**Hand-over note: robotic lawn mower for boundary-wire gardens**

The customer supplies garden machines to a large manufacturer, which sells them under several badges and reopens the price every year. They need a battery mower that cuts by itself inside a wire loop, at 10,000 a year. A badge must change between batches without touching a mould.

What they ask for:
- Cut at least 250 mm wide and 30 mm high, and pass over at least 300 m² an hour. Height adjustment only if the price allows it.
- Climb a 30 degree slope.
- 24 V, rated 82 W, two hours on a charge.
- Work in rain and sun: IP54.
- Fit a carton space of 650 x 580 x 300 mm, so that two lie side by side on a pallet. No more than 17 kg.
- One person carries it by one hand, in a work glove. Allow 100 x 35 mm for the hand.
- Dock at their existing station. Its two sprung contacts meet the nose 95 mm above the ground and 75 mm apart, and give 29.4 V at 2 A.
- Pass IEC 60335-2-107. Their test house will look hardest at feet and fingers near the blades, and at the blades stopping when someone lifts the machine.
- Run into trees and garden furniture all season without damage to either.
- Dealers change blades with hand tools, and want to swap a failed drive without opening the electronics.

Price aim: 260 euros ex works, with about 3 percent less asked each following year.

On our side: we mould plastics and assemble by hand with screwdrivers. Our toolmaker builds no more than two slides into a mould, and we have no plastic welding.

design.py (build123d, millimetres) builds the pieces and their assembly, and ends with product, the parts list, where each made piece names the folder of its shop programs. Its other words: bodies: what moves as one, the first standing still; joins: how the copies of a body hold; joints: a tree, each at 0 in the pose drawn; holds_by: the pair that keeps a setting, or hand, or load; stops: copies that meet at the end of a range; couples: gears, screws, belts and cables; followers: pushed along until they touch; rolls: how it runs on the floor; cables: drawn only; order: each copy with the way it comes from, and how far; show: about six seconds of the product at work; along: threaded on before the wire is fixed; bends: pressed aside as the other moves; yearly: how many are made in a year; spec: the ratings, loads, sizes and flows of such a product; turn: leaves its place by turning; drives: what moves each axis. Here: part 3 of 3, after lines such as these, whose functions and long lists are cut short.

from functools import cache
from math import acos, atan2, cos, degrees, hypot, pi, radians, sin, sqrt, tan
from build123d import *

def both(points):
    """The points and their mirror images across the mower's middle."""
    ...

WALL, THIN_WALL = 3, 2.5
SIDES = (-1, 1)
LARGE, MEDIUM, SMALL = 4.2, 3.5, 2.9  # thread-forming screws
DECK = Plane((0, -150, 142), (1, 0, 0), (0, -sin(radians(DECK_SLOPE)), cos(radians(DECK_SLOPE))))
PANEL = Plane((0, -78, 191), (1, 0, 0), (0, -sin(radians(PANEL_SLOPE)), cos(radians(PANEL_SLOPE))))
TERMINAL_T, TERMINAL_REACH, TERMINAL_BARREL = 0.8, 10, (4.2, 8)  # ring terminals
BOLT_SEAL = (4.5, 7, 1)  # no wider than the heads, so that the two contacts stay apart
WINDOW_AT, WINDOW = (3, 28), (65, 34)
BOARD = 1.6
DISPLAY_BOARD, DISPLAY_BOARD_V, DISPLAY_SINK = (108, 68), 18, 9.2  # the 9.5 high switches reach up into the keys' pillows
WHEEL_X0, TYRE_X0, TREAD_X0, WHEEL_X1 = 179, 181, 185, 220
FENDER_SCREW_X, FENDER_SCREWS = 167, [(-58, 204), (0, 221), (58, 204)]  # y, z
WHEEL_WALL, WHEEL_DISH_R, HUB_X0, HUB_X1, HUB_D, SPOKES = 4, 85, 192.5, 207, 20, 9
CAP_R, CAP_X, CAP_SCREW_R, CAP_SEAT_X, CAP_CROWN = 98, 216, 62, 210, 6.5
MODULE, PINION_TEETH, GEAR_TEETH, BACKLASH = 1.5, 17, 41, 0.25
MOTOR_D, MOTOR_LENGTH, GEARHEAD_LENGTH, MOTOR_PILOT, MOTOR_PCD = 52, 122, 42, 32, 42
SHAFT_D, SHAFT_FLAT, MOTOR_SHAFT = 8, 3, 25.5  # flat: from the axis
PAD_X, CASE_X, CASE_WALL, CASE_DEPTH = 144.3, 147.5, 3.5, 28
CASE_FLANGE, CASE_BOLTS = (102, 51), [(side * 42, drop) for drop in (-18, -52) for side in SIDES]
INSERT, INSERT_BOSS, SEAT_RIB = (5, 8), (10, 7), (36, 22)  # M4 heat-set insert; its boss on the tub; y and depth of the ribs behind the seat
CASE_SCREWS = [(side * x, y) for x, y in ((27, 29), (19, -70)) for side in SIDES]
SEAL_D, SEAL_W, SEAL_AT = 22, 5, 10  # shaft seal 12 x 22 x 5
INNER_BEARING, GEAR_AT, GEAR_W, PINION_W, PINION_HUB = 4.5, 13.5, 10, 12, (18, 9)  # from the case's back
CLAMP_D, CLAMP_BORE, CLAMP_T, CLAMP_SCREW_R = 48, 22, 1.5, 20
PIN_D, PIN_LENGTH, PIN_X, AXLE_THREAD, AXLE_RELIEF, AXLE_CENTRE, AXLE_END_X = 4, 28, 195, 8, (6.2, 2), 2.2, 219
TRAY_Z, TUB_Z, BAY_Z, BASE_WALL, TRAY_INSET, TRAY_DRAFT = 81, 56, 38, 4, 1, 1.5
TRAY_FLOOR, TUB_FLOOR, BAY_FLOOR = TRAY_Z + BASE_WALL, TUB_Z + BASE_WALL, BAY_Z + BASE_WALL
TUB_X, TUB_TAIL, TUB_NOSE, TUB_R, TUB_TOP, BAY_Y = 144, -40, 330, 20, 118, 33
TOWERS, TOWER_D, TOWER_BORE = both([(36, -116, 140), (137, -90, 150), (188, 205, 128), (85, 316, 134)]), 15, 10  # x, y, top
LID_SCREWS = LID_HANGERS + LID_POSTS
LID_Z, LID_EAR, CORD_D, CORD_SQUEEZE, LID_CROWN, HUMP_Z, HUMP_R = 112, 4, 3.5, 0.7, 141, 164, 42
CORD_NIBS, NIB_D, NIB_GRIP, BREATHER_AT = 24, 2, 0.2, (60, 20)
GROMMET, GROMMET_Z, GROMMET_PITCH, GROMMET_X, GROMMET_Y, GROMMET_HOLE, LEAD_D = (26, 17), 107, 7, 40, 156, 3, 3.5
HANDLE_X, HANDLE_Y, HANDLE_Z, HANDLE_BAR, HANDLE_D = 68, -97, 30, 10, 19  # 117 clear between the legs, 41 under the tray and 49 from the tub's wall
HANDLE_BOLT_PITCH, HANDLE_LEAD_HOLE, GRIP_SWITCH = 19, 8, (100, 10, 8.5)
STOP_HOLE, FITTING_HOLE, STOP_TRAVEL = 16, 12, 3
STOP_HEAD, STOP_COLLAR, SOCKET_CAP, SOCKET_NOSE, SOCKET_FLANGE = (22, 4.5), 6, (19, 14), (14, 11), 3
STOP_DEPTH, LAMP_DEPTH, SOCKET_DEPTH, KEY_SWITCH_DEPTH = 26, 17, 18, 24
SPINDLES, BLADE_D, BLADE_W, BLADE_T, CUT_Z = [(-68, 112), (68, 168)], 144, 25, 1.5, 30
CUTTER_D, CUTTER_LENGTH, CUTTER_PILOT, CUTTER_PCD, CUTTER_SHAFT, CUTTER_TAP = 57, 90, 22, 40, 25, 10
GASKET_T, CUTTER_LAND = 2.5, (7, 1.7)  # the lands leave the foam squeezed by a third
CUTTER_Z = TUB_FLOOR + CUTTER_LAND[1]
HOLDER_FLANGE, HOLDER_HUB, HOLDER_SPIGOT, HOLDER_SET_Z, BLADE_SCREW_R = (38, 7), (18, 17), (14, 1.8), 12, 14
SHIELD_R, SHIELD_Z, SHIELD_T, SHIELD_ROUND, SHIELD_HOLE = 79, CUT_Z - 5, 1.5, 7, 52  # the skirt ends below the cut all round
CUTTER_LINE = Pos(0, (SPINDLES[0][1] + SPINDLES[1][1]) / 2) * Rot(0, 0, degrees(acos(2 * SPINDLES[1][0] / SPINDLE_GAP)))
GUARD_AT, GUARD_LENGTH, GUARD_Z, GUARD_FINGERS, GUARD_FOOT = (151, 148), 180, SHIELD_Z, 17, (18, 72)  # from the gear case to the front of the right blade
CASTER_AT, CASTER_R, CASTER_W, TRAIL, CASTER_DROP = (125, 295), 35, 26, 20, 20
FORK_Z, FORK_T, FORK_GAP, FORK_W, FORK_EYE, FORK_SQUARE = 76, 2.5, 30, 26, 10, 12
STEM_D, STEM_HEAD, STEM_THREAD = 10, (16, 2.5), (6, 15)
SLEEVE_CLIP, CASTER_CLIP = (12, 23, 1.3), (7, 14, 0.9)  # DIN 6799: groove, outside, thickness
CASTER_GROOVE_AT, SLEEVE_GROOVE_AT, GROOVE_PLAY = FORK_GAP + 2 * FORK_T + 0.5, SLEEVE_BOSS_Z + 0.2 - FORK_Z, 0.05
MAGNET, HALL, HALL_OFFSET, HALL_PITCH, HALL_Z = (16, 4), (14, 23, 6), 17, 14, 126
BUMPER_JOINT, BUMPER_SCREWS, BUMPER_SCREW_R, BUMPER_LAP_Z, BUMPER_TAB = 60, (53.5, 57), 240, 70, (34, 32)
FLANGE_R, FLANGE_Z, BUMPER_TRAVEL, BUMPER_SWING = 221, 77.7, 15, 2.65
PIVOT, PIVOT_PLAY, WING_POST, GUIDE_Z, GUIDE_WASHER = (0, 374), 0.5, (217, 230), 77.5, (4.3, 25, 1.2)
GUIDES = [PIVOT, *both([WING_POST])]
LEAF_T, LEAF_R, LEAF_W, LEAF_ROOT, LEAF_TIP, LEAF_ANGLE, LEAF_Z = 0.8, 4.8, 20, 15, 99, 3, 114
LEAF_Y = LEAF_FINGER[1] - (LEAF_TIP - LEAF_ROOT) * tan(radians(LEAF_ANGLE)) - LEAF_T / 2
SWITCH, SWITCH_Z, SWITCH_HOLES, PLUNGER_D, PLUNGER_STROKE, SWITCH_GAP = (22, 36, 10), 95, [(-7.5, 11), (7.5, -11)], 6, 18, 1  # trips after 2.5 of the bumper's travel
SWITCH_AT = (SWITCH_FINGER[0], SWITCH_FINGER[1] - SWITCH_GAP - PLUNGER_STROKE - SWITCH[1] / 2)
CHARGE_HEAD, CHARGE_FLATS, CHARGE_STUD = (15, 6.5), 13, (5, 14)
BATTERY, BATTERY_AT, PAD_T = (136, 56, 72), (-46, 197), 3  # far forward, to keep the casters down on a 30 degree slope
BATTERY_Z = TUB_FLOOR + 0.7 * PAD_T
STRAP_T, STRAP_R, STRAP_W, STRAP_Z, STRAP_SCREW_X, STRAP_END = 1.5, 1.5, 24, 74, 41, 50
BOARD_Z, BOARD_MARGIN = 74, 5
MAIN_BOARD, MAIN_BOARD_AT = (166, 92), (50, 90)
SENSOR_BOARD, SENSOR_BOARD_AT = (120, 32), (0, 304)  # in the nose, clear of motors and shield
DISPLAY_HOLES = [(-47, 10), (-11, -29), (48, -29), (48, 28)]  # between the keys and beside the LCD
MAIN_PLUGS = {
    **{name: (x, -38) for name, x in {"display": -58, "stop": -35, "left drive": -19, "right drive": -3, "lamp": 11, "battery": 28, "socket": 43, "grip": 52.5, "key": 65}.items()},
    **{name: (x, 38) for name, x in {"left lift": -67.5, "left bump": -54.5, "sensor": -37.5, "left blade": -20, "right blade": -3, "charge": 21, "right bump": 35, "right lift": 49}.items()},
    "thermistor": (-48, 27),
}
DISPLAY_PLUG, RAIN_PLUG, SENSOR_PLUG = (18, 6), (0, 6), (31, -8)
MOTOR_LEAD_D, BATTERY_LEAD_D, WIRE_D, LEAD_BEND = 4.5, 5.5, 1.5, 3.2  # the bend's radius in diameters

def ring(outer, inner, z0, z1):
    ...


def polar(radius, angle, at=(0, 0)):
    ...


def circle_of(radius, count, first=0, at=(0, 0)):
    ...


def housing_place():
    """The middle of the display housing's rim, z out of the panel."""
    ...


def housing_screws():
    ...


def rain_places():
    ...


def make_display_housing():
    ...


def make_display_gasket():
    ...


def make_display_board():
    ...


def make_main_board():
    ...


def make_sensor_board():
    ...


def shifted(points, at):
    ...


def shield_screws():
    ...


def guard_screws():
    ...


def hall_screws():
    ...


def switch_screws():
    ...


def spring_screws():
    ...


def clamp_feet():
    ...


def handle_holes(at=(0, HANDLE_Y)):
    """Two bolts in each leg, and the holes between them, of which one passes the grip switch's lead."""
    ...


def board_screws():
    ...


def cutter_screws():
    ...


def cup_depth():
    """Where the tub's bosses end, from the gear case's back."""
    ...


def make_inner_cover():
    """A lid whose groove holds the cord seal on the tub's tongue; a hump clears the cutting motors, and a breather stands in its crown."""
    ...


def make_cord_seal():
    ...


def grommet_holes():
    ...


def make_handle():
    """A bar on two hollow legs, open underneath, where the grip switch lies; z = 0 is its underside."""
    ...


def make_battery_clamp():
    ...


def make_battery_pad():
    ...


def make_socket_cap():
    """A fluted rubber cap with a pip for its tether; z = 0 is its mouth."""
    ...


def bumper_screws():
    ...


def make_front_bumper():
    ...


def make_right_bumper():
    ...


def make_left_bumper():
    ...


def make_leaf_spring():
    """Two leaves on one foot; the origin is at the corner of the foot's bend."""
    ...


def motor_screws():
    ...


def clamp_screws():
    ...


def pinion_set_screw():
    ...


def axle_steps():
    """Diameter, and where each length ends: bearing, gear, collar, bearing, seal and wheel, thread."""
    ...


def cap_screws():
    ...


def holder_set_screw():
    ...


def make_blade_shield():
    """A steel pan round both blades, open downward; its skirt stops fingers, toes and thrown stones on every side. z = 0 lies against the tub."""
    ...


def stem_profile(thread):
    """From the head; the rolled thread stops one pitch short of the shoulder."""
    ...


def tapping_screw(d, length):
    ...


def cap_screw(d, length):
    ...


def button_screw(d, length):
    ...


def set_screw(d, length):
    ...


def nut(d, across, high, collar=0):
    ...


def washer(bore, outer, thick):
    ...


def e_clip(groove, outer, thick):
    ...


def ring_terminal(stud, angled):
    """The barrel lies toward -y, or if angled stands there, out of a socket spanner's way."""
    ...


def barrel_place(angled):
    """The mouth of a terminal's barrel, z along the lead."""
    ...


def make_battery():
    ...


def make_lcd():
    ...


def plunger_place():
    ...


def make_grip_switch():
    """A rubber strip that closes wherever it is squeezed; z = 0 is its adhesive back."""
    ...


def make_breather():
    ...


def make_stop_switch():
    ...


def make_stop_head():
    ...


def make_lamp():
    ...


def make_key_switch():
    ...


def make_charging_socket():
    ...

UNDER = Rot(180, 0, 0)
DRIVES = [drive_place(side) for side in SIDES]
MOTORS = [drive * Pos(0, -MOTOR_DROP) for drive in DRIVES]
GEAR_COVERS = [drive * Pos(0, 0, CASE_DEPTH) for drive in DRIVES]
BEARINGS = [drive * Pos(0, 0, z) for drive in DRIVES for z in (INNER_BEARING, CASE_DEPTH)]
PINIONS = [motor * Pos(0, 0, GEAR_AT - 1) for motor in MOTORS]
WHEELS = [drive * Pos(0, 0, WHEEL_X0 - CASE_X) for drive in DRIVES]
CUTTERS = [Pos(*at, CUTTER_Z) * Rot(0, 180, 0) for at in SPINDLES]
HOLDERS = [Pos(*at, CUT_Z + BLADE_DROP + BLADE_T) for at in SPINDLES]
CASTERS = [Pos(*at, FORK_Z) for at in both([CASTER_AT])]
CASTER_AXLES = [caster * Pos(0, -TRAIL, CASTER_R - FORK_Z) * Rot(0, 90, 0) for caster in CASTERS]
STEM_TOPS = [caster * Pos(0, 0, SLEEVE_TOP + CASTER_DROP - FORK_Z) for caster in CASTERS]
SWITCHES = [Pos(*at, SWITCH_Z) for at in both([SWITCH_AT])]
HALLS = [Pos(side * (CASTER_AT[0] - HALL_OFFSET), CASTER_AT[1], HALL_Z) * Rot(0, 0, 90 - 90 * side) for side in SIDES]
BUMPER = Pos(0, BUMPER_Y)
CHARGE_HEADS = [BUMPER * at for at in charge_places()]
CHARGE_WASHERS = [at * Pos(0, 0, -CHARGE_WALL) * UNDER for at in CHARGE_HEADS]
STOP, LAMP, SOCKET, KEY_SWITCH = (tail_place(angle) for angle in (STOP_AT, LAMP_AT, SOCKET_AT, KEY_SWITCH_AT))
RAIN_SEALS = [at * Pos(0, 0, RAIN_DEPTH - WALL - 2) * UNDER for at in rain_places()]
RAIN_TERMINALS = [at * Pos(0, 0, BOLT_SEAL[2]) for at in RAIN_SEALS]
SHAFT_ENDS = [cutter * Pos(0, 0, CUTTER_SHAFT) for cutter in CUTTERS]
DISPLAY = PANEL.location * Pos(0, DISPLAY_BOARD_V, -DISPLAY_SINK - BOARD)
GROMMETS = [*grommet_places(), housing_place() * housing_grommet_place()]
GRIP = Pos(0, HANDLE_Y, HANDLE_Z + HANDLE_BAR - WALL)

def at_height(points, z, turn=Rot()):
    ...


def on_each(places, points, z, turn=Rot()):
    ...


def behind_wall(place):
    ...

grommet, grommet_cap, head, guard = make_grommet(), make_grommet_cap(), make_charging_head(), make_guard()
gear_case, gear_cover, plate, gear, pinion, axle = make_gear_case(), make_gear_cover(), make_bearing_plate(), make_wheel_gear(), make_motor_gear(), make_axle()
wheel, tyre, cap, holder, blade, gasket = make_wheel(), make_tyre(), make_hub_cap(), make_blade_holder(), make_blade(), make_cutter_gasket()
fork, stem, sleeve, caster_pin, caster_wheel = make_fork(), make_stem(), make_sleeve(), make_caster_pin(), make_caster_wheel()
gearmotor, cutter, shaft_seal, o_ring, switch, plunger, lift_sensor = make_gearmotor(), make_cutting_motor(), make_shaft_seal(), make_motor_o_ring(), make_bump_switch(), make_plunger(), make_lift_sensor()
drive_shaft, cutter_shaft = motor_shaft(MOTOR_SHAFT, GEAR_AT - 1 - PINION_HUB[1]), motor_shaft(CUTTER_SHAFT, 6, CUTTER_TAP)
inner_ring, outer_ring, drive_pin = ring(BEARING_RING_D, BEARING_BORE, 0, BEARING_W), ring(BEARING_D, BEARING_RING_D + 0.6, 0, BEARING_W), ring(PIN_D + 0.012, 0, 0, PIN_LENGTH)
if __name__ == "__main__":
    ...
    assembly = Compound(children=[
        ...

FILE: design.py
        DISPLAY * make_display_board(),  # Display board-1
        PANEL.location * Pos(*WINDOW_AT, -DISPLAY_SINK) * make_lcd(),  # LCD-1
        housing_place() * make_display_housing(),  # Display housing-1
        housing_place() * make_display_gasket(),  # Display gasket-1
        *[at * tapping_screw(SMALL, 9.5) for at in on_each([DISPLAY], DISPLAY_HOLES, BOARD)],  # Display screw
        *[Pos(x, y, z - WALL) * UNDER * tapping_screw(MEDIUM, 13) for x, y, z in housing_screws()],  # Housing screw
        *[Pos(x, y, z - THIN_WALL) * UNDER * tapping_screw(MEDIUM, 13) for x, y, z in both([(FENDER_SCREW_X, *at) for at in FENDER_SCREWS])],  # Fender screw
        *[at * cap_screw(4, 12) for at in rain_places()],  # Rain contact
        *[at * washer(*BOLT_SEAL) for at in RAIN_SEALS],  # Bolt seal
        *[at * ring_terminal(4, False) for at in RAIN_TERMINALS],  # Rain terminal
        *[at * Pos(0, 0, TERMINAL_T) * Rot(0, 0, 90) * nut(4, 7, 3.2, 1.8) for at in RAIN_TERMINALS],  # Rain nut
        *[Pos(x, y, z - WALL) * UNDER * tapping_screw(LARGE, 16) for x, y, z in TOWERS],  # Cover screw
        make_inner_cover(),  # Inner cover-1
        Pos(0, 0, TUB_TOP + (CORD_D - CORD_SQUEEZE) / 2) * make_cord_seal(),  # Cord seal-1
        *[at * tapping_screw(MEDIUM, 13) for at in at_height(LID_SCREWS, LID_Z + LID_EAR)],  # Lid screw
        Pos(*BREATHER_AT, LID_CROWN) * make_breather(),  # Breather-1
        *[at * grommet for at in GROMMETS],  # Grommet
        *[at * grommet_cap for at in GROMMETS],  # Grommet cap
        Pos(0, HANDLE_Y, HANDLE_Z) * make_handle(),  # Handle-1
        GRIP * make_grip_switch(),  # Grip switch-1
        *[at * cap_screw(5, 16) for at in at_height(handle_holes()[0], TRAY_Z - WALL, UNDER)],  # Handle bolt
        *[at * washer(5.3, 10, 1) for at in at_height(handle_holes()[0], TRAY_FLOOR)],  # Handle washer
        *[at * nut(5, 8, 4.7, 1.5) for at in at_height(handle_holes()[0], TRAY_FLOOR + 1)],  # Handle nut
        STOP * make_stop_switch(),  # Stop switch-1
        STOP * make_stop_head(),  # Stop head-1
        behind_wall(STOP) * nut(STOP_HOLE, 19, 4),  # Stop nut-1
        LAMP * make_lamp(),  # Lamp-1
        SOCKET * make_charging_socket(),  # Charging socket-1
        SOCKET * Pos(0, 0, SOCKET_FLANGE) * make_socket_cap(),  # Socket cap-1
        KEY_SWITCH * make_key_switch(),  # Key switch-1
        *[at * nut(FITTING_HOLE, 15, 3) for at in (*map(behind_wall, (LAMP, SOCKET, KEY_SWITCH)), Pos(*BREATHER_AT, LID_CROWN - WALL) * UNDER)],  # Panel nut
        *[at * head for at in CHARGE_HEADS],  # Charging head
        *[at * washer(5.3, 10, 1) for at in CHARGE_WASHERS],  # Charging washer
        *[at * Pos(0, 0, 1) * ring_terminal(5, True) for at in CHARGE_WASHERS],  # Charging terminal
        *[at * Pos(0, 0, 1 + TERMINAL_T) * nut(5, 8, 4.7, 1.5) for at in CHARGE_WASHERS],  # Charging nut
        Pos(*BATTERY_AT, TUB_FLOOR - 0.15 * PAD_T) * make_battery_pad(),  # Battery pad-1
        Pos(*BATTERY_AT, BATTERY_Z) * make_battery(),  # Battery-1
        Pos(*BATTERY_AT, STRAP_Z) * Rot(0, 0, 90) * make_battery_clamp(),  # Battery clamp-1
        *[at * tapping_screw(LARGE, 13) for at in at_height(clamp_feet(), STRAP_Z + STRAP_T)],  # Clamp screw
        Pos(*MAIN_BOARD_AT, BOARD_Z) * make_main_board(),  # Main board-1
        Pos(*SENSOR_BOARD_AT, BOARD_Z) * make_sensor_board(),  # Sensor board-1
        *[at * tapping_screw(SMALL, 9.5) for at in at_height(board_screws(), BOARD_Z + BOARD)],  # Board screw
        *[at * gear_case for at in DRIVES],  # Gear case
        *[at * gearmotor for at in MOTORS],  # Gearmotor
        *[at * drive_shaft for at in MOTORS],  # Gearmotor shaft
        *[at * Pos(0, 0, (PAD_X - CASE_X) / 2) * o_ring for at in MOTORS],  # Motor O-ring
        *[at * cap_screw(4, 10) for at in on_each(DRIVES, motor_screws(), CASE_WALL)],  # Gearmotor screw
        *[at * pinion for at in PINIONS],  # Motor gear
        *[at * pinion_set_screw() * Pos(0, 0, SHAFT_FLAT + 5 - PINION_HUB[0] / 2) * set_screw(4, 5) for at in PINIONS],  # Gear set screw
        *[at * Pos(0, 0, INNER_BEARING) * axle for at in DRIVES],  # Axle
        *[at * Pos(0, 0, GEAR_AT) * gear for at in DRIVES],  # Wheel gear
        *[at * inner_ring for at in BEARINGS],  # Bearing inner ring
        *[at * outer_ring for at in BEARINGS],  # Bearing outer ring
        *[at * gear_cover for at in GEAR_COVERS],  # Gear cover
        *[at * Pos(0, 0, -CLAMP_T) * plate for at in GEAR_COVERS],  # Bearing plate
        *[at * tapping_screw(SMALL, 9.5) for at in on_each(GEAR_COVERS, clamp_screws(), -CLAMP_T, UNDER)],  # Plate screw
        *[at * Pos(0, 0, SEAL_AT) * shaft_seal for at in GEAR_COVERS],  # Shaft seal
        *[at * tapping_screw(MEDIUM, 13) for at in on_each(GEAR_COVERS, CASE_SCREWS, WALL)],  # Gear cover screw
        *[at * ring(INSERT[0], 4, -INSERT[1], 0) for at in on_each(DRIVES, CASE_BOLTS, cup_depth())],  # Drive insert
        *[at * cap_screw(4, 12) for at in on_each(DRIVES, CASE_BOLTS, cup_depth() + WALL + 0.8)],  # Drive bolt
        *[at * washer(4.3, 9, 0.8) for at in on_each(DRIVES, CASE_BOLTS, cup_depth() + WALL)],  # Drive washer
        *[at * Pos(0, PIN_LENGTH / 2, PIN_X - CASE_X) * Rot(90, 0, 0) * drive_pin for at in DRIVES],  # Drive pin
        *[at * wheel for at in WHEELS],  # Wheel
        *[at * tyre for at in WHEELS],  # Tyre
        *[at * Pos(0, 0, HUB_X1 - WHEEL_X0) * washer(8.4, 16, 1.6) for at in WHEELS],  # Axle washer
        *[at * Pos(0, 0, HUB_X1 - WHEEL_X0 + 1.6) * nut(8, 13, 6.8, 2.4) for at in WHEELS],  # Axle nut
        *[at * Pos(0, 0, CAP_X - WHEEL_X0) * cap for at in WHEELS],  # Hub cap
        *[at * tapping_screw(MEDIUM, 13) for at in on_each(WHEELS, cap_screws(), CAP_SEAT_X + THIN_WALL - WHEEL_X0)],  # Hub cap screw
        *[at * gasket for at in at_height(SPINDLES, (TUB_FLOOR + CUTTER_Z - GASKET_T) / 2)],  # Cutter gasket
        *[at * cutter for at in CUTTERS],  # Cutting motor
        *[at * cutter_shaft for at in CUTTERS],  # Cutting motor shaft
        *[at * cap_screw(4, 12) for at in at_height(cutter_screws(), TUB_Z, UNDER)],  # Cutter screw
        *[at * holder for at in HOLDERS],  # Blade holder
        *[at * holder_set_screw() * Pos(0, 0, SHAFT_FLAT + 6 - HOLDER_HUB[0] / 2) * set_screw(5, 6) for at in HOLDERS],  # Holder set screw
        *[at * washer(4.3, 12, 1) for at in SHAFT_ENDS],  # Holder washer
        *[at * Pos(0, 0, 1) * button_screw(4, 8) for at in SHAFT_ENDS],  # Holder screw
        *[at * blade for at in HOLDERS],  # Blade
        *[at * button_screw(5, 8) for at in on_each(HOLDERS, both([(BLADE_SCREW_R, 0)]), -BLADE_T, UNDER)],  # Blade screw
        Pos(0, 0, TUB_Z) * CUTTER_LINE * make_blade_shield(),  # Blade shield-1
        *[at * tapping_screw(MEDIUM, 13) for at in at_height(shield_screws(), TUB_Z - SHIELD_T, UNDER)],  # Shield screw
        *[Pos(side * GUARD_AT[0], GUARD_AT[1], TRAY_Z) * Rot(0, 0, 90 - 90 * side) * guard for side in SIDES],  # Guard
        *[at * tapping_screw(MEDIUM, 13) for at in at_height(guard_screws(), TRAY_Z - WALL, UNDER)],  # Guard screw
        *[at * sleeve for at in CASTERS],  # Sleeve
        *[at * Pos(0, 0, SLEEVE_GROOVE_AT + GROOVE_PLAY / 2) * e_clip(*SLEEVE_CLIP) for at in CASTERS],  # Sleeve clip
        *[at * fork for at in CASTERS],  # Fork
        *[at * stem for at in CASTERS],  # Stem
        *[at * caster_wheel for at in CASTER_AXLES],  # Caster wheel
        *[at * Pos(0, 0, -FORK_GAP / 2 - FORK_T) * caster_pin for at in CASTER_AXLES],  # Caster pin
        *[at * Pos(0, 0, CASTER_GROOVE_AT - FORK_GAP / 2 - FORK_T + GROOVE_PLAY / 2) * Rot(0, 0, 90) * e_clip(*CASTER_CLIP) for at in CASTER_AXLES],  # Caster clip
        *[at * washer(6.4, 12, 1.6) for at in STEM_TOPS],  # Stem washer
        *[at * Pos(0, 0, 1.6) * washer(6.2, *MAGNET) for at in STEM_TOPS],  # Magnet
        *[at * Pos(0, 0, 1.6 + MAGNET[1]) * nut(6, 10, 5.2, 1.8) for at in STEM_TOPS],  # Stem nut
        *[at * lift_sensor for at in HALLS],  # Lift sensor
        *[at * tapping_screw(SMALL, 13) for at in at_height(hall_screws(), HALL_Z + HALL[2])],  # Sensor screw
        BUMPER * make_front_bumper(),  # Front bumper-1
        BUMPER * make_left_bumper(),  # Left bumper-1
        BUMPER * make_right_bumper(),  # Right bumper-1
        *[at * tapping_screw(MEDIUM, 13) for at in on_each([BUMPER], both(bumper_screws()), BUMPER_LAP_Z - BASE_WALL, UNDER)],  # Bumper screw
        *[at * washer(*GUIDE_WASHER) for at in at_height(GUIDES, GUIDE_Z, UNDER)],  # Guide washer
        *[at * tapping_screw(MEDIUM, 13) for at in at_height(GUIDES, GUIDE_Z - GUIDE_WASHER[2], UNDER)],  # Guide screw
        Pos(0, LEAF_Y, LEAF_Z) * Rot(0, 0, 180) * make_leaf_spring(),  # Leaf spring-1
        *[at * tapping_screw(MEDIUM, 9.5) for at in at_height(spring_screws(), LEAF_Z + LEAF_T / 2)],  # Spring screw
        *[at * switch for at in SWITCHES],  # Bump switch
        *[at * plunger_place() * plunger for at in SWITCHES],  # Bump plunger
        *[at * tapping_screw(SMALL, 19) for at in at_height(switch_screws(), SWITCH_Z + SWITCH[2])],  # Switch screw
    ])


# ======== The product

NAMED = list(zip(("left", "right"), SIDES))
UP, DOWN = [0, 0, 1], [0, 0, -1]
BLACK, WHITE, OUTDOORS = "black plastic", "#f3f1ec plastic", {"finish": "stainless steel"}


def copies(piece, count):
    return [f"{piece}-{k + 1}" for k in range(count)]


def own(side, piece, count=1):
    """The copies of a piece that belong to one side."""
    return copies(piece, 2 * count)[count * (side > 0):][:count]


def one(side, piece):
    return own(side, piece)[0]


def point(place, *local):
    return [round(v, 2) for v in (place * Pos(*local)).position]


def way(place, *local):
    return [round(v, 4) for v in ((place * Pos(*local)).position - place.position).normalized()]


def put(names, start, travel=40):
    return {"put": [names] if isinstance(names, str) else names, "from": start, "travel": travel}


def group(name, first, *steps):
    return {"group": name, "steps": [{"put": [first] if isinstance(first, str) else first}, *steps]}


def made(name, material, finish, **more):
    return {name: {"folder": name.lower().replace(" ", "_"), "material": material, "finish": finish, **more}}


def standard(kind, *names, **more):
    return {name: {"bought": kind, **more} for name in names}


def unit(name, kind, finish, grams, **more):
    return {name: {"bought": kind, "finish": finish, "grams": grams, **more}}


def thread(male, d, pitch, start, end):
    return {"male": male, "d": d, "pitch": pitch, "from": list(start), "to": list(end)}


def face_threads(pcd):
    return [thread(False, 4, 0.7, (*at, 0), (*at, -9)) for at in circle_of(pcd / 2, 4, 45)]


def barrel(d):
    return [thread(True, d, 1, (0, 0, 0), (0, 0, -12))]


def set_thread(place, d, pitch, depth):
    return thread(False, d, pitch, point(place, 0, 0, 0), point(place, 0, 0, -depth))


GEARMOTOR = "brushed DC gear motor 52 mm, 24 V 22 W, 66 rpm, 2.5 N m"

CUTTING_MOTOR = "brushed DC motor 57 mm with sealed ball bearings, 24 V 25 W, 4000 rpm, shaft end tapped M4"
BEARING = "sealed ball bearing 6001-2RS, 12 x 28 x 8"
STOP_BUTTON = "emergency stop button 16 mm, twist to release, 1 NC, 24 V 3 A, IP65, with push-on tabs"
BUMP_SWITCH = "sealed plunger switch with return spring, 3 N, stroke 18, 1 NC that opens after 1.5, 24 V 0.1 A, IP67"
PIECES = {
    **made("Base", "PC-ABS", BLACK), **made("Top cover", "ASA", WHITE), **made("Left fender", "ASA", WHITE), **made("Right fender", "ASA", WHITE),
    **made("Inner cover", "PC-ABS", "dark grey plastic"), **made("Name plate", "PC", BLACK), **made("Overlay", "PC", BLACK), **made("Window", "PC", "clear"),
    **made("Display housing", "PC-ABS", "dark grey plastic"), **made("Display gasket", "foam", "black foam"),
    **made("Display board", "FR4", "green"), **made("Main board", "FR4", "green"), **made("Sensor board", "FR4", "green"),
    **made("Battery clamp", "galvanised steel DX51D", "zinc steel"),
    **made("Bearing plate", "galvanised steel DX51D", "zinc steel"), **made("Battery pad", "foam", "black foam"),
    **made("Grommet", "rubber EPDM", "black rubber"), **made("Grommet cap", "rubber EPDM", "black rubber"),
    **made("Socket cap", "rubber EPDM", "black rubber"), **made("Cutter gasket", "foam", "black foam"),
    **made("Handle", "PA6-GF30", BLACK), **made("Gear case", "PA6-GF30", BLACK), **made("Gear cover", "PA6-GF30", BLACK),
    **made("Charging head", "brass C260", "nickel", threads=[thread(True, CHARGE_STUD[0], 0.8, (0, 0, -2), (0, 0, -CHARGE_STUD[1]))]),
    **made("Motor gear", "sintered steel", "steel", threads=[set_thread(pinion_set_screw(), 4, 0.7, PINION_HUB[0] / 2 - SHAFT_FLAT)]),
    **made("Wheel gear", "sintered steel", "steel"),
    **made("Axle", "steel C45", "zinc steel", threads=[thread(True, AXLE_THREAD, 1.25, (0, 0, axle_steps()[-2][1] + AXLE_RELIEF[1]), (0, 0, axle_steps()[-1][1]))]),
    **made("Wheel", "PA6-GF30", BLACK), **made("Tyre", "TPE", "black rubber"), **made("Hub cap", "ASA", BLACK),
    **made("Blade holder", "aluminium 6061-T6", "aluminium",
           threads=[set_thread(holder_set_screw(), 5, 0.8, (HOLDER_HUB[0] - SHAFT_D) / 2), *[thread(False, 5, 0.8, (*at, 0), (*at, HOLDER_FLANGE[1])) for at in both([(BLADE_SCREW_R, 0)])]]),
    **made("Blade", "stainless steel 420", "stainless steel"), **made("Blade shield", "galvanised steel DX51D", "zinc steel"), **made("Guard", "PA6-GF30", BLACK),
    **made("Sleeve", "brass C360", "brass"), **made("Fork", "mild steel S235", "zinc steel"), **made("Caster wheel", "PA6", BLACK),
    **made("Stem", "cold-heading steel C10C", "zinc steel", threads=[thread(True, STEM_THREAD[0], 1, (0, 0, stem_profile(0)[7][1] + 1.5), (0, 0, stem_profile(0)[-1][1]))]),
    **made("Caster pin", "cold-heading steel C10C", "zinc steel"),
    **made("Front bumper", "PC-ABS", BLACK), **made("Left bumper", "PC-ABS", BLACK), **made("Right bumper", "PC-ABS", BLACK),
    **made("Leaf spring", "stainless spring steel 301", "stainless steel", flexible=True),
    **unit("Gearmotor", GEARMOTOR, "blackened steel", 1335, threads=face_threads(MOTOR_PCD)), **unit("Gearmotor shaft", GEARMOTOR, "steel", 17),
    **unit("Cutting motor", CUTTING_MOTOR, "blackened steel", 985, threads=face_threads(CUTTER_PCD)), **unit("Cutting motor shaft", CUTTING_MOTOR, "steel", 15, threads=[thread(False, 4, 0.7, (0, 0, CUTTER_SHAFT), (0, 0, CUTTER_SHAFT - CUTTER_TAP))]),
    **unit("Battery", "lithium-ion battery pack 24 V 9.0 Ah, 7S3P 18650, with protection board and thermistor", "#2a55a8 plastic", 1310),
    **unit("LCD", "LCD module 128 x 64, ST7565, 3.3 V, LED backlight", "#7d8482 plastic", 30),
    **unit("Stop switch", STOP_BUTTON, BLACK, 12, threads=barrel(STOP_HOLE)), **unit("Stop head", STOP_BUTTON, "#d5281e plastic", 3),
    **unit("Lamp", "LED panel lamp 12 mm, 24 V 0.3 W, IP67, with push-on tabs", "chrome", 10, threads=barrel(FITTING_HOLE)),
    **unit("Key switch", "key switch 12 mm, 24 V 1 A, IP65, with push-on tabs", "chrome", 18, threads=barrel(FITTING_HOLE)),
    **unit("Charging socket", "panel socket 12 mm, 2 poles, 30 V 5 A, IP67, with push-on tabs", BLACK, 7, threads=barrel(FITTING_HOLE)),
    **unit("Stop nut", "panel nut M16x1", "brass", 3, threads=[thread(False, STOP_HOLE, 1, (0, 0, 0), (0, 0, 4))]),
    **unit("Panel nut", "panel nut M12x1", "brass", 2, threads=[thread(False, FITTING_HOLE, 1, (0, 0, 0), (0, 0, 3))]),
    **unit("Bump switch", BUMP_SWITCH, BLACK, 12), **unit("Bump plunger", BUMP_SWITCH, "red plastic", 1),
    **unit("Grip switch", "self-adhesive pressure strip switch 100 x 10 with 8k2 end resistor, 5 N, 24 V 10 mA, IP67", "black rubber", 8),
    **unit("Breather", "pressure-equalising vent M12x1 with ePTFE membrane and seal, IP67", BLACK, 3, threads=[thread(True, FITTING_HOLE, 1, (0, 0, 0), (0, 0, -10))]),
    **unit("Lift sensor", "unipolar Hall switch in a flange housing 23 x 14 x 6, 3 to 24 V, 6 mT, IP67", BLACK, 4), **unit("Magnet", "ring magnet 16 x 6.2 x 4, NdFeB, axial, nickel plated", "nickel", 5),
    **unit("Shaft seal", "radial shaft seal 12 x 22 x 5 NBR", "black rubber", 3, material="rubber NBR"),
    **unit("Cord seal", "O-ring of 3.5 silicone cord, 40 Shore A, 1290 long", "white rubber", 14, material="silicone"),
    **unit("Guide washer", "repair washer 4.3 x 25 x 1.2, stainless", "stainless steel", 4.5), **unit("Holder washer", "large washer ISO 7093 M4", "stainless steel", 0.8),
    **unit("Bolt seal", "bonded sealing washer M4, 4.5 x 7 x 1, stainless with an NBR lip", "stainless steel", 0.2),
    **unit("Rain terminal", "ring terminal M4, tinned", "zinc steel", 0.6), **unit("Charging terminal", "angled ring terminal M5, tinned", "zinc steel", 1),
    **unit("Drive pin", "dowel pin ISO 8734 4 x 28, hardened stainless steel", "stainless steel", 2.8),
    **unit("Bearing inner ring", BEARING, "steel", 8, material="steel"), **unit("Bearing outer ring", BEARING, "steel", 14, material="steel"),
    **standard("ORING 52x4", "Motor O-ring", material="silicone"),  # 40 Shore A, so that the tub's wall stays flat
    **standard("DIN6799 7", "Caster clip"), **standard("DIN6799 12", "Sleeve clip"),
    **standard("TAPPING 4.2x16", "Cover screw"), **standard("TAPPING 4.2x13", "Clamp screw"), **standard("TAPPING 3.5x9.5", "Spring screw"),
    **standard("TAPPING 3.5x13", "Housing screw", "Fender screw", "Lid screw", "Gear cover screw", "Hub cap screw", "Shield screw", "Guard screw", "Bumper screw", "Guide screw"),
    **standard("TAPPING 2.9x9.5", "Board screw", "Display screw", "Plate screw"), **standard("TAPPING 2.9x13", "Sensor screw"), **standard("TAPPING 2.9x19", "Switch screw"),
    **standard("ISO4762 M4x12", "Rain contact", **OUTDOORS), **standard("ISO4762 M5x16", "Handle bolt", **OUTDOORS), **standard("INSERT M4x8", "Drive insert"),
    # The screws of the next three lines have no nut, and come with a patch of thread locker
    **standard("ISO4762 M4x10", "Gearmotor screw"), **standard("ISO4762 M4x12", "Cutter screw", "Drive bolt", **OUTDOORS),  # the drive bolts' washers are captive
    **standard("ISO7380 M4x8", "Holder screw", **OUTDOORS), **standard("ISO7380 M5x8", "Blade screw", **OUTDOORS),
    **standard("ISO4026 M4x5", "Gear set screw"), **standard("ISO4026 M5x6", "Holder set screw", **OUTDOORS),
    **standard("ISO10511 M4", "Rain nut"), **standard("ISO7040 M5", "Handle nut", "Charging nut"),
    **standard("ISO7040 M8", "Axle nut"),
    **standard("ISO7089 M4", "Drive washer"), **standard("ISO7089 M5", "Handle washer", "Charging washer"), **standard("ISO7089 M8", "Axle washer"),
    **standard("ISO7040 M6", "Stem nut", **OUTDOORS), **standard("ISO7089 M6", "Stem washer", **OUTDOORS),  # A2, which doesn't shunt the magnet
}


def moving_bodies(name, side):
    each = lambda *pieces: [one(side, piece) for piece in pieces]
    return {
        f"{name} wheel": each("Axle", "Wheel gear", "Drive pin", "Wheel", "Tyre", "Axle washer", "Axle nut", "Hub cap") + own(side, "Bearing inner ring", 2) + own(side, "Hub cap screw", 3),
        f"{name} motor": each("Gearmotor shaft", "Motor gear", "Gear set screw"),
        f"{name} blade": each("Cutting motor shaft", "Blade holder", "Holder set screw", "Holder washer", "Holder screw", "Blade") + own(side, "Blade screw", 2),
        f"{name} caster": each("Stem", "Fork", "Caster pin", "Caster clip", "Stem washer", "Magnet", "Stem nut"),
        f"{name} caster wheel": each("Caster wheel"),
        f"{name} bump switch": each("Bump plunger"),
    }


def joints(name, side):
    k = side > 0
    joint = lambda part, kind, at, axis, on="chassis", **more: {"name": f"{name} {part}", "type": kind, "on": on, "moves": f"{name} {part}", "at": point(at, 0, 0, 0), "axis": axis, **more}
    return [
        joint("wheel", "hinge", BEARINGS[2 * k + 1], [-1, 0, 0]),
        joint("motor", "hinge", MOTORS[k], [-1, 0, 0]),
        joint("blade", "hinge", HOLDERS[k], DOWN),
        joint("caster", "turn-slide", CASTERS[k], DOWN, range={"slide": [0, CASTER_DROP], "turn": [-180, 180]}, lifted=True, holds_by="load"),  # the swivel is endless
        joint("caster wheel", "hinge", CASTER_AXLES[k], [-1, 0, 0], on=f"{name} caster"),
        joint("bump switch", "slide", SWITCHES[k] * plunger_place(), [0, -1, 0], range=[0, BUMPER_TRAVEL - SWITCH_GAP]),
    ]


def joins(side):
    pairs = [("Wheel gear", "Axle", "press"), ("Drive pin", "Axle", "press"), ("Tyre", "Wheel", "overmould"), ("Shaft seal", "Gear cover", "press"), ("Stem", "Fork", "weld"),
             ("Sleeve clip", "Sleeve", "snap"), ("Caster clip", "Caster pin", "snap")]
    pairs.append(("Gear cover", "Gear case", "glue"))  # a bead of silicone sealant that keeps grease in and water out; the screws carry the load
    inner, outer = own(side, "Bearing inner ring", 2), own(side, "Bearing outer ring", 2)
    return [*[[one(side, a), one(side, b), how] for a, b, how in pairs], [one(side, "Sleeve"), "Base-1", "press"],
            *[[ring_copy, one(side, "Axle"), "press"] for ring_copy in inner], [outer[1], one(side, "Gear cover"), "press"],
            *[[insert, "Base-1", "press"] for insert in own(side, "Drive insert", 4)]]


def drive_steps(name, side):
    out, back = [side, 0, 0], [-side, 0, 0]
    inner, outer = own(side, "Bearing inner ring", 2), own(side, "Bearing outer ring", 2)
    return [
        group(f"{name} gearmotor", [one(side, "Gearmotor"), one(side, "Gearmotor shaft")], put(one(side, "Motor gear"), out), put(one(side, "Gear set screw"), UP, 15)),
        group(f"{name} axle", one(side, "Axle"), put(one(side, "Wheel gear"), back), put([inner[0], outer[0]], back)),
        # No press goes through the balls: a tube in the seal's empty seat backs the outer bearing's inner ring while the axle goes in
        group(f"{name} gear cover", one(side, "Gear cover"), put([inner[1], outer[1]], back), put(one(side, "Bearing plate"), back), put(own(side, "Plate screw", 3), back), put(f"@{name} axle", back, 70)),
        group(f"{name} drive", one(side, "Gear case"), put(f"@{name} gearmotor", back), put(own(side, "Gearmotor screw", 4), out),
              put(f"@{name} gear cover", out, 60), put(own(side, "Gear cover screw", 4), out), put(one(side, "Shaft seal"), out), put(one(side, "Drive pin"), UP, 60), put(one(side, "Motor O-ring"), back, 130)),
        put(own(side, "Drive insert", 4), out), put(f"@{name} drive", out, 160), put(own(side, "Drive washer", 4), out), put(own(side, "Drive bolt", 4), out),
    ]


def caster_steps(name, side):
    return [group(f"{name} caster", one(side, "Fork"), put(one(side, "Stem"), DOWN, 110), put(one(side, "Caster wheel"), DOWN, 70), put(one(side, "Caster pin"), [-1, 0, 0], 50),
                  put(one(side, "Caster clip"), DOWN, 20)), put(f"@{name} caster", DOWN, 120)]


def wheel_steps(name, side):
    out = [side, 0, 0]
    return [group(f"{name} wheel", one(side, "Wheel"), put(one(side, "Tyre"), out, 50)), put(f"@{name} wheel", out, 60),  # the tyre is moulded on, not pushed on
            *[put(one(side, piece), out) for piece in ("Axle washer", "Axle nut", "Hub cap")], put(own(side, "Hub cap screw", 3), out)]


def fitting_steps(place, outside, *inside):
    return [put(outside, way(place, 0, 0, 1), 50), *[{"put": [name], "path": [[v * reach for v in way(place, 0, 0, -1)], [0, 0, 50]]} for name, reach in inside]]


PANEL_OUT, PANEL_IN = way(PANEL.location, 0, 0, 1), way(PANEL.location, 0, 0, -1)
CHARGE_PARTS = [f"Charging {part}" for part in ("head", "washer", "terminal", "nut")]
ORDER = [
    {"put": ["Base-1"]}, put(copies("Sleeve", 2), DOWN, 80), put(copies("Sleeve clip", 2), [0, -1, 0], 22),
    *[step for named in NAMED for step in drive_steps(*named)],
    put(copies("Cutter gasket", 2), UP, 100), *[put([one(side, "Cutting motor"), one(side, "Cutting motor shaft")], UP, 120) for side in SIDES], put(copies("Cutter screw", 8), DOWN),
    *[put(copies(piece, 2), DOWN) for piece in ("Blade holder", "Holder washer", "Holder screw")], put(copies("Holder set screw", 2), [0, 1, 0], 15),
    put("Blade shield-1", DOWN), put(copies("Shield screw", 5), DOWN),
    group("bumper", "Front bumper-1", put(["Left bumper-1", "Right bumper-1"], DOWN, 60), put(copies("Bumper screw", 4), DOWN),
          *[put(one(side, piece), way(place, 0, 0, 1 if piece == CHARGE_PARTS[0] else -1), 20) for side, place in zip(SIDES, CHARGE_HEADS) for piece in CHARGE_PARTS]),
    put("@bumper", DOWN, 80), put(copies("Guide washer", len(GUIDES)), DOWN), put(copies("Guide screw", len(GUIDES)), DOWN),
    put("Leaf spring-1", UP, 70), put(copies("Spring screw", 2), UP), *[put([one(side, "Bump switch"), one(side, "Bump plunger")], UP, 60) for side in SIDES], put(copies("Switch screw", 4), UP),
    put(copies("Lift sensor", 2), UP, 50), put(copies("Sensor screw", 4), UP),
    *[step for named in NAMED for step in caster_steps(*named)], *[put(copies(piece, 2), UP) for piece in ("Stem washer", "Magnet", "Stem nut")],
    put(copies("Guard", 2), DOWN, 60), put(copies("Guard screw", 4), DOWN),
    *fitting_steps(STOP, ["Stop switch-1", "Stop head-1"], ("Stop nut-1", 25)), *fitting_steps(LAMP, "Lamp-1", ("Panel nut-1", 14)),
    *fitting_steps(SOCKET, "Charging socket-1", ("Panel nut-2", 15)), *fitting_steps(KEY_SWITCH, "Key switch-1", ("Panel nut-3", 21)), put("Socket cap-1", way(SOCKET, 0, 0, 1)),
    put("Handle-1", DOWN, 50), put(copies("Handle bolt", 4), DOWN, 70), put(copies("Handle washer", 4), UP, 70), put(copies("Handle nut", 4), UP, 70), put("Grip switch-1", DOWN),
    put(["Main board-1", "Sensor board-1"], UP, 90), put(copies("Board screw", len(board_screws())), UP), put(copies("Grommet", 4), UP), put(copies("Grommet cap", 4), UP),
    put("Battery pad-1", UP, 120), put("Battery-1", UP, 120), put("Battery clamp-1", UP, 100), put(copies("Clamp screw", 2), UP),
    group("inner cover", "Inner cover-1", put("Breather-1", UP), put("Panel nut-4", DOWN), put("Cord seal-1", DOWN)),
    put("@inner cover", UP, 60), put(copies("Lid screw", len(LID_SCREWS)), UP),
    *[step for named in NAMED for step in wheel_steps(*named)],
    group("display board", "Display board-1", put("LCD-1", PANEL_OUT)),
    group("display", "Display housing-1", *[put(name, PANEL_OUT) for name in ("Grommet-5", "Grommet cap-5", "@display board", copies("Display screw", 4), "Display gasket-1")]),
    group("top cover", "Top cover-1", put(["Left fender-1", "Right fender-1"], DOWN, 150), put(copies("Fender screw", 6), DOWN),
          put(copies("Rain contact", 2), way(DECK.location, 0, 0, 1)), *[put(copies(piece, 2), way(DECK.location, 0, 0, -1), 12) for piece in ("Bolt seal", "Rain terminal", "Rain nut")],
          put("@display", PANEL_IN, 110), put(copies("Housing screw", 4), DOWN), put("Window-1", UP), put("Overlay-1", PANEL_OUT), put("Name plate-1", UP)),
    put("@top cover", UP, 150), put(copies("Cover screw", len(TOWERS)), DOWN, 90),
    put(copies("Blade", 2), DOWN), put(copies("Blade screw", 4), DOWN),
]


# ======== The harness: each lead runs straight from corner to corner, with round bends

def lead(d, *corners, finish="black rubber", on_bumper=0):
    """So many of its first points move with the bumper."""
    corners = [Vector(corner) for corner in corners]
    runs = [(end - start).normalized() for start, end in zip(corners, corners[1:])]
    marks = [(corners[0], runs[0])]
    for corner, before, after in zip(corners[1:], runs, runs[1:]):
        half = radians(before.get_angle(after)) / 2
        reach, sag = LEAD_BEND * d * tan(half), LEAD_BEND * d * (1 / cos(half) - 1)
        marks += [(corner - before * reach, before), (corner + (after - before).normalized() * sag, (before + after).normalized()), (corner + after * reach, after)]
    marks.append((corners[-1], runs[-1]))
    return {"d": d, "finish": finish, "through": [["bumper" if k < on_bumper else "chassis", [round(v, 2) for v in at], [round(v, 3) for v in run]] for k, (at, run) in enumerate(marks)]}


def along(place, *reaches):
    return [point(place, 0, 0, reach) for reach in reaches]


def to_plug(name, z=GROMMET_Z, pin=0):
    """Over a socket of the main board and down into it."""
    (x, y), = shifted([MAIN_PLUGS[name]], MAIN_BOARD_AT)
    return [(x + pin, y, z), (x + pin, y, BOARD_Z + BOARD)]


def through_rear(side, hole, *ys):
    """Along a hole of a rear grommet, counted from the left."""
    return [(side * GROMMET_X + (hole - 1) * GROMMET_PITCH, y, GROMMET_Z) for y in ys]


def through_flank(side, hole, x):
    """Back beside the tub and in through a hole of a side grommet, counted from the rear, as far as x."""
    lane, y = side * (SWITCH_AT[0] - (hole - 1) * GROMMET_PITCH), GROMMET_Y + (hole - 1) * GROMMET_PITCH
    return [(lane, 205, GROMMET_Z), (lane, y, GROMMET_Z), (x, y, GROMMET_Z)]


def from_housing(hole, plug, reach):
    """From a socket under the display board, and so far out through a hole of the housing's grommet."""
    x, z = grommet_holes()[hole]
    return [point(DISPLAY, plug[0], plug[1] - 5, -3), *[point(GROMMETS[-1], x, y, z) for y in (12, -reach)]]


def side_leads(name, side):
    k = side > 0
    inner, rain = CHARGE_WASHERS[k] * Pos(0, 0, 1) * barrel_place(True), RAIN_TERMINALS[k] * barrel_place(False)
    brushes = [point(MOTORS[k], 0, 11.5, 2 - MOTOR_LENGTH - reach) for reach in (0, 15.5)]
    bump, lift = ([point(place, 0, -turn * (size[1] / 2 + reach), size[2] / 2) for reach in (0, 10)] for place, size, turn in ((SWITCHES[k], SWITCH, 1), (HALLS[k], HALL, side)))
    round_nose = [(side * x, y, z) for x, y, z in ((112, 345, 120), (152, 305, 120), (152, 250, 112))]
    past_plugs = [] if k else [(21, 112, GROMMET_Z), (55, 112, GROMMET_Z)]
    return [
        lead(MOTOR_LEAD_D, *brushes, (*brushes[1][:2], 117), *to_plug(f"{name} drive", 117)),
        # The free run round the nose takes up the bumper's travel
        lead(LEAD_D, *along(inner, 0, 25), *round_nose, *through_flank(side, 2, (21, 111)[k]), *past_plugs, *to_plug("charge", pin=2 * side), finish="red rubber" if k else "black rubber", on_bumper=4),
        lead(LEAD_D, *bump, *through_flank(side, 1, (-20, 113)[k]), *to_plug(f"{name} bump")),
        lead(LEAD_D, *lift, (side * 177, 232, 122), *through_flank(side, 0, (-30, 119)[k]), *to_plug(f"{name} lift")),
        lead(LEAD_D, *from_housing(k, (RAIN_PLUG[0] + 2 * side, RAIN_PLUG[1]), 8), *along(rain, 6, 0)),
    ]


def cutter_lead(spindle, name):
    """Leaves the motor's end cap toward its socket."""
    over, socket = to_plug(name, CUTTER_Z + CUTTER_LENGTH - 7)
    angle = degrees(atan2(over[1] - spindle[1], over[0] - spindle[0]))
    return lead(MOTOR_LEAD_D, (*polar(CUTTER_D / 2, angle, spindle), over[2]), over, socket)


SENSOR_SOCKET, = shifted([SENSOR_PLUG], SENSOR_BOARD_AT)
BATTERY_REAR, GRIP_HOLE = BATTERY_AT[1] - BATTERY[1] / 2, handle_holes()[1][1]
CABLES = [
    lead(BATTERY_LEAD_D, (10, BATTERY_REAR, 126), (10, 105, 126), *to_plug("battery", 126), finish="red rubber"),
    lead(WIRE_D, (2, BATTERY_REAR, 116), *to_plug("thermistor", 116), finish="white rubber"),
    *[cable for named in NAMED for cable in side_leads(*named)],
    *[cutter_lead(spindle, f"{name} blade") for spindle, (name, _) in zip(SPINDLES, NAMED)],
    lead(LEAD_D, *along(STOP, -STOP_DEPTH, -STOP_DEPTH - 8), *through_rear(-1, 1, -66, 14), *to_plug("stop")),
    lead(LEAD_D, *along(LAMP, -LAMP_DEPTH, -LAMP_DEPTH - 12), *through_rear(-1, 2, -70, 9), (50, 30, GROMMET_Z), *to_plug("lamp")),
    lead(LEAD_D, *along(SOCKET, -SOCKET_DEPTH, -SOCKET_DEPTH - 12), *through_rear(1, 0, -66, -8), *to_plug("socket"), finish="red rubber"),
    lead(LEAD_D, *[point(GRIP, x, 0, -3.5) for x in (GRIP_SWITCH[0] / 2, HANDLE_X)], (*GRIP_HOLE, 65), (*GRIP_HOLE, GROMMET_Z), *through_rear(1, 1, -62, -12), *to_plug("grip")),
    lead(LEAD_D, *along(KEY_SWITCH, -KEY_SWITCH_DEPTH, -KEY_SWITCH_DEPTH - 8), (80, -82, GROMMET_Z), *through_rear(1, 2, -56, -16), *to_plug("key")),
    # The display's lead lies in a loop on the inner cover, so that the top cover lifts off
    lead(LEAD_D, *from_housing(2, DISPLAY_PLUG, 18), (10.5, -90, 144), (10.5, 40, 144), (-47, 40, 144), (-47, -58, 144), *through_rear(-1, 0, -58, 19), *to_plug("display"), finish="grey rubber"),
    lead(LEAD_D, (*SENSOR_SOCKET, BOARD_Z + BOARD), (*SENSOR_SOCKET, 99), (SENSOR_SOCKET[0], 155, 99), *to_plug("sensor", 99), finish="grey rubber"),
    # Tether of the socket's cap
    lead(WIRE_D, *[point(SOCKET, *at) for at in ((2.1, 0, 18), (12, -2, 27), (17, -3, 15), (12.5, -3, 1.5), (7.6, -2.5, 1.5))]),
]

GEAR_RATIO = GEAR_TEETH / PINION_TEETH
product = {
    "name": "Robotic lawn mower",
    "yearly": 10000,
    "pieces": PIECES,
    "bodies": {
        "chassis": ["Base-1"],
        **{body: names for named in NAMED for body, names in moving_bodies(*named).items()},
        "bumper": ["Front bumper-1", "Left bumper-1", "Right bumper-1", *copies("Bumper screw", 4), *[name for piece in CHARGE_PARTS for name in copies(piece, 2)]],
        "stop button": ["Stop head-1"],
    },
    "joins": [
        *[join for side in SIDES for join in joins(side)],
        ["Name plate-1", "Top cover-1", "glue"], ["Overlay-1", "Top cover-1", "glue"], ["Window-1", "Overlay-1", "glue"], ["Window-1", "Top cover-1", "glue"],
        ["Battery pad-1", "Base-1", "glue"], ["Display gasket-1", "Display housing-1", "glue"], ["Grip switch-1", "Handle-1", "glue"], ["LCD-1", "Display board-1", "solder"],
        ["Socket cap-1", "Charging socket-1", "press"],  # stretched on and pulled off by hand
    ],
    "joints": [
        *[joint for named in NAMED for joint in joints(*named)],
        {"name": "bumper", "type": "turn-slide", "on": "chassis", "moves": "bumper", "at": [*PIVOT, FLANGE_Z], "axis": [0, -1, 0], "about": UP,
         "range": {"slide": [0, BUMPER_TRAVEL], "turn": [-BUMPER_SWING, BUMPER_SWING]}},
        {"name": "stop button", "type": "slide", "on": "chassis", "moves": "stop button", "at": point(STOP, 0, 0, 0), "axis": way(STOP, 0, 0, -1), "range": [0, STOP_TRAVEL],
         "holds_by": ["Stop switch-1", "Stop head-1"]},  # it latches in, and a twist frees it; only the push is a joint
        # The five keys are the overlay's own film, which gives 0.45 onto a switch; they have no joint
    ],
    "stops": [
        *[{"joint": "bumper.slide", "at": end, "between": ["Front bumper-1", "Base-1"]} for end in (0, BUMPER_TRAVEL)],
        *[{"joint": "bumper.turn", "at": -side * BUMPER_SWING, "between": [f"{name.title()} bumper-1", "Base-1"]} for name, side in NAMED],
        *[{"joint": f"{name} caster.slide", "at": end, "between": [one(side, piece), one(side, "Sleeve")]} for name, side in NAMED for end, piece in ((0, "Fork"), (CASTER_DROP, "Stem washer"))],
    ],
    "couples": [{"follows": f"{name} motor", "drive": f"{name} wheel", "ratio": -GEAR_RATIO, "between": [one(side, "Motor gear"), one(side, "Wheel gear")]} for name, side in NAMED],
    "followers": [{"joint": f"{name} bump switch", "between": [one(side, "Bump plunger"), "Front bumper-1"], "toward": -1} for name, side in NAMED],
    "bends": [["Leaf spring-1", "Front bumper-1"]],
    "drives": [
        *[{"joint": f"{name} wheel", "by": [one(side, "Gearmotor"), one(side, "Gearmotor shaft")], "rated": 5.7, "peak": 12, "speed": round(66 * 6 / GEAR_RATIO)} for name, side in NAMED],
        *[{"joint": f"{name} blade", "by": [one(side, "Cutting motor"), one(side, "Cutting motor shaft")], "rated": 0.06, "peak": 0.15, "speed": 4000 * 6} for name, side in NAMED],
    ],
    # Rails: the pack gives 24 V (29.4 full) through a 15 A fuse: 3.4 A at work, and 13 A for a moment if all four motors start at once.
    # Fed by the key switch or the charger, each through a diode, a step-down converter gives 5 V to a regulator, which gives 3.3 V, 0.2 A to controller, radio, sensors and, through a 0.3 A fuse, the display.
    # The stop button's closed contact precharges the motor rail, and feeds the coil of the 30 A relay that passes 24 V to all four bridges; the controller reads that rail.
    # A diode across the relay's contact leads what the motors generate back into the pack.
    # Battery: 2 x 1.5 mm2 to J1 (XT60), its thermistor to J18. Drive motors: bridges U4, U5, 3.3 A at most, 2 x 0.5 mm2 to J2, J3. Cutting motors: U6, U7 likewise, J4, J5.
    # Key switch J6, stop button J7, lamp J8, charging socket J9 and charging heads J10 (29.4 V, 2 A, through a 4 A fuse, a switch and a diode).
    # Bump switches J11, J12 (2 cores) and lift sensors J13, J14 (3 cores) hold their inputs low while all is well; the grip switch, J17, stops the blades when the handle is taken.
    # Display, keys, buzzer and, by way of the display board, the rain contacts: 9 cores to J15. Boundary coils, compass and tilt sensor: 6 cores to J16.
    # The motors have no brakes or encoders: the bridges short their windings. Leads of several cores are drawn as one, without their plugs
    "cables": CABLES,
    "rolls": {"along": [0, 1, 0], "wheels": [[f"{name} {joint}", one(side, piece)] for name, side in NAMED for joint, piece in (("wheel", "Tyre"), ("caster wheel", "Caster wheel"))]},
    "order": ORDER,
    "show": [
        {"move": {"roll": 700, "left blade": 3000, "right blade": 3000}, "seconds": 2.1, "steady": True},
        {"move": {"bumper.slide": BUMPER_TRAVEL, "left blade": 3400, "right blade": 3400}, "seconds": 0.3, "steady": True},
        {"move": {"roll": 660, "bumper.slide": 0, "left caster.turn": 180, "right caster.turn": -180, "left blade": 4400, "right blade": 4400}, "seconds": 0.7, "steady": True},
        {"move": {"roll": 200, "left blade": 6400, "right blade": 6400}, "seconds": 1.4, "steady": True},
        {"move": {"roll": 300, "left caster.turn": 0, "right caster.turn": 0, "left blade": 7560, "right blade": 7560}, "seconds": 0.8, "steady": True},
        {"move": {"roll": 400, "bumper.turn": -BUMPER_SWING, "left blade": 8100, "right blade": 8100}, "seconds": 0.4, "steady": True},
        {"move": {"roll": 380, "bumper.turn": 0, "left blade": 8640, "right blade": 8640}, "seconds": 0.4, "steady": True},
    ],
    "spec": {"size": [515, 560, 250], "grams": 15000, "volts": 24, "watts": 82, "ip": 54, "run_hours": 2, "loads": [{"on": "Handle-1", "newtons": 150, "way": [0, -1, 0]}]},
}
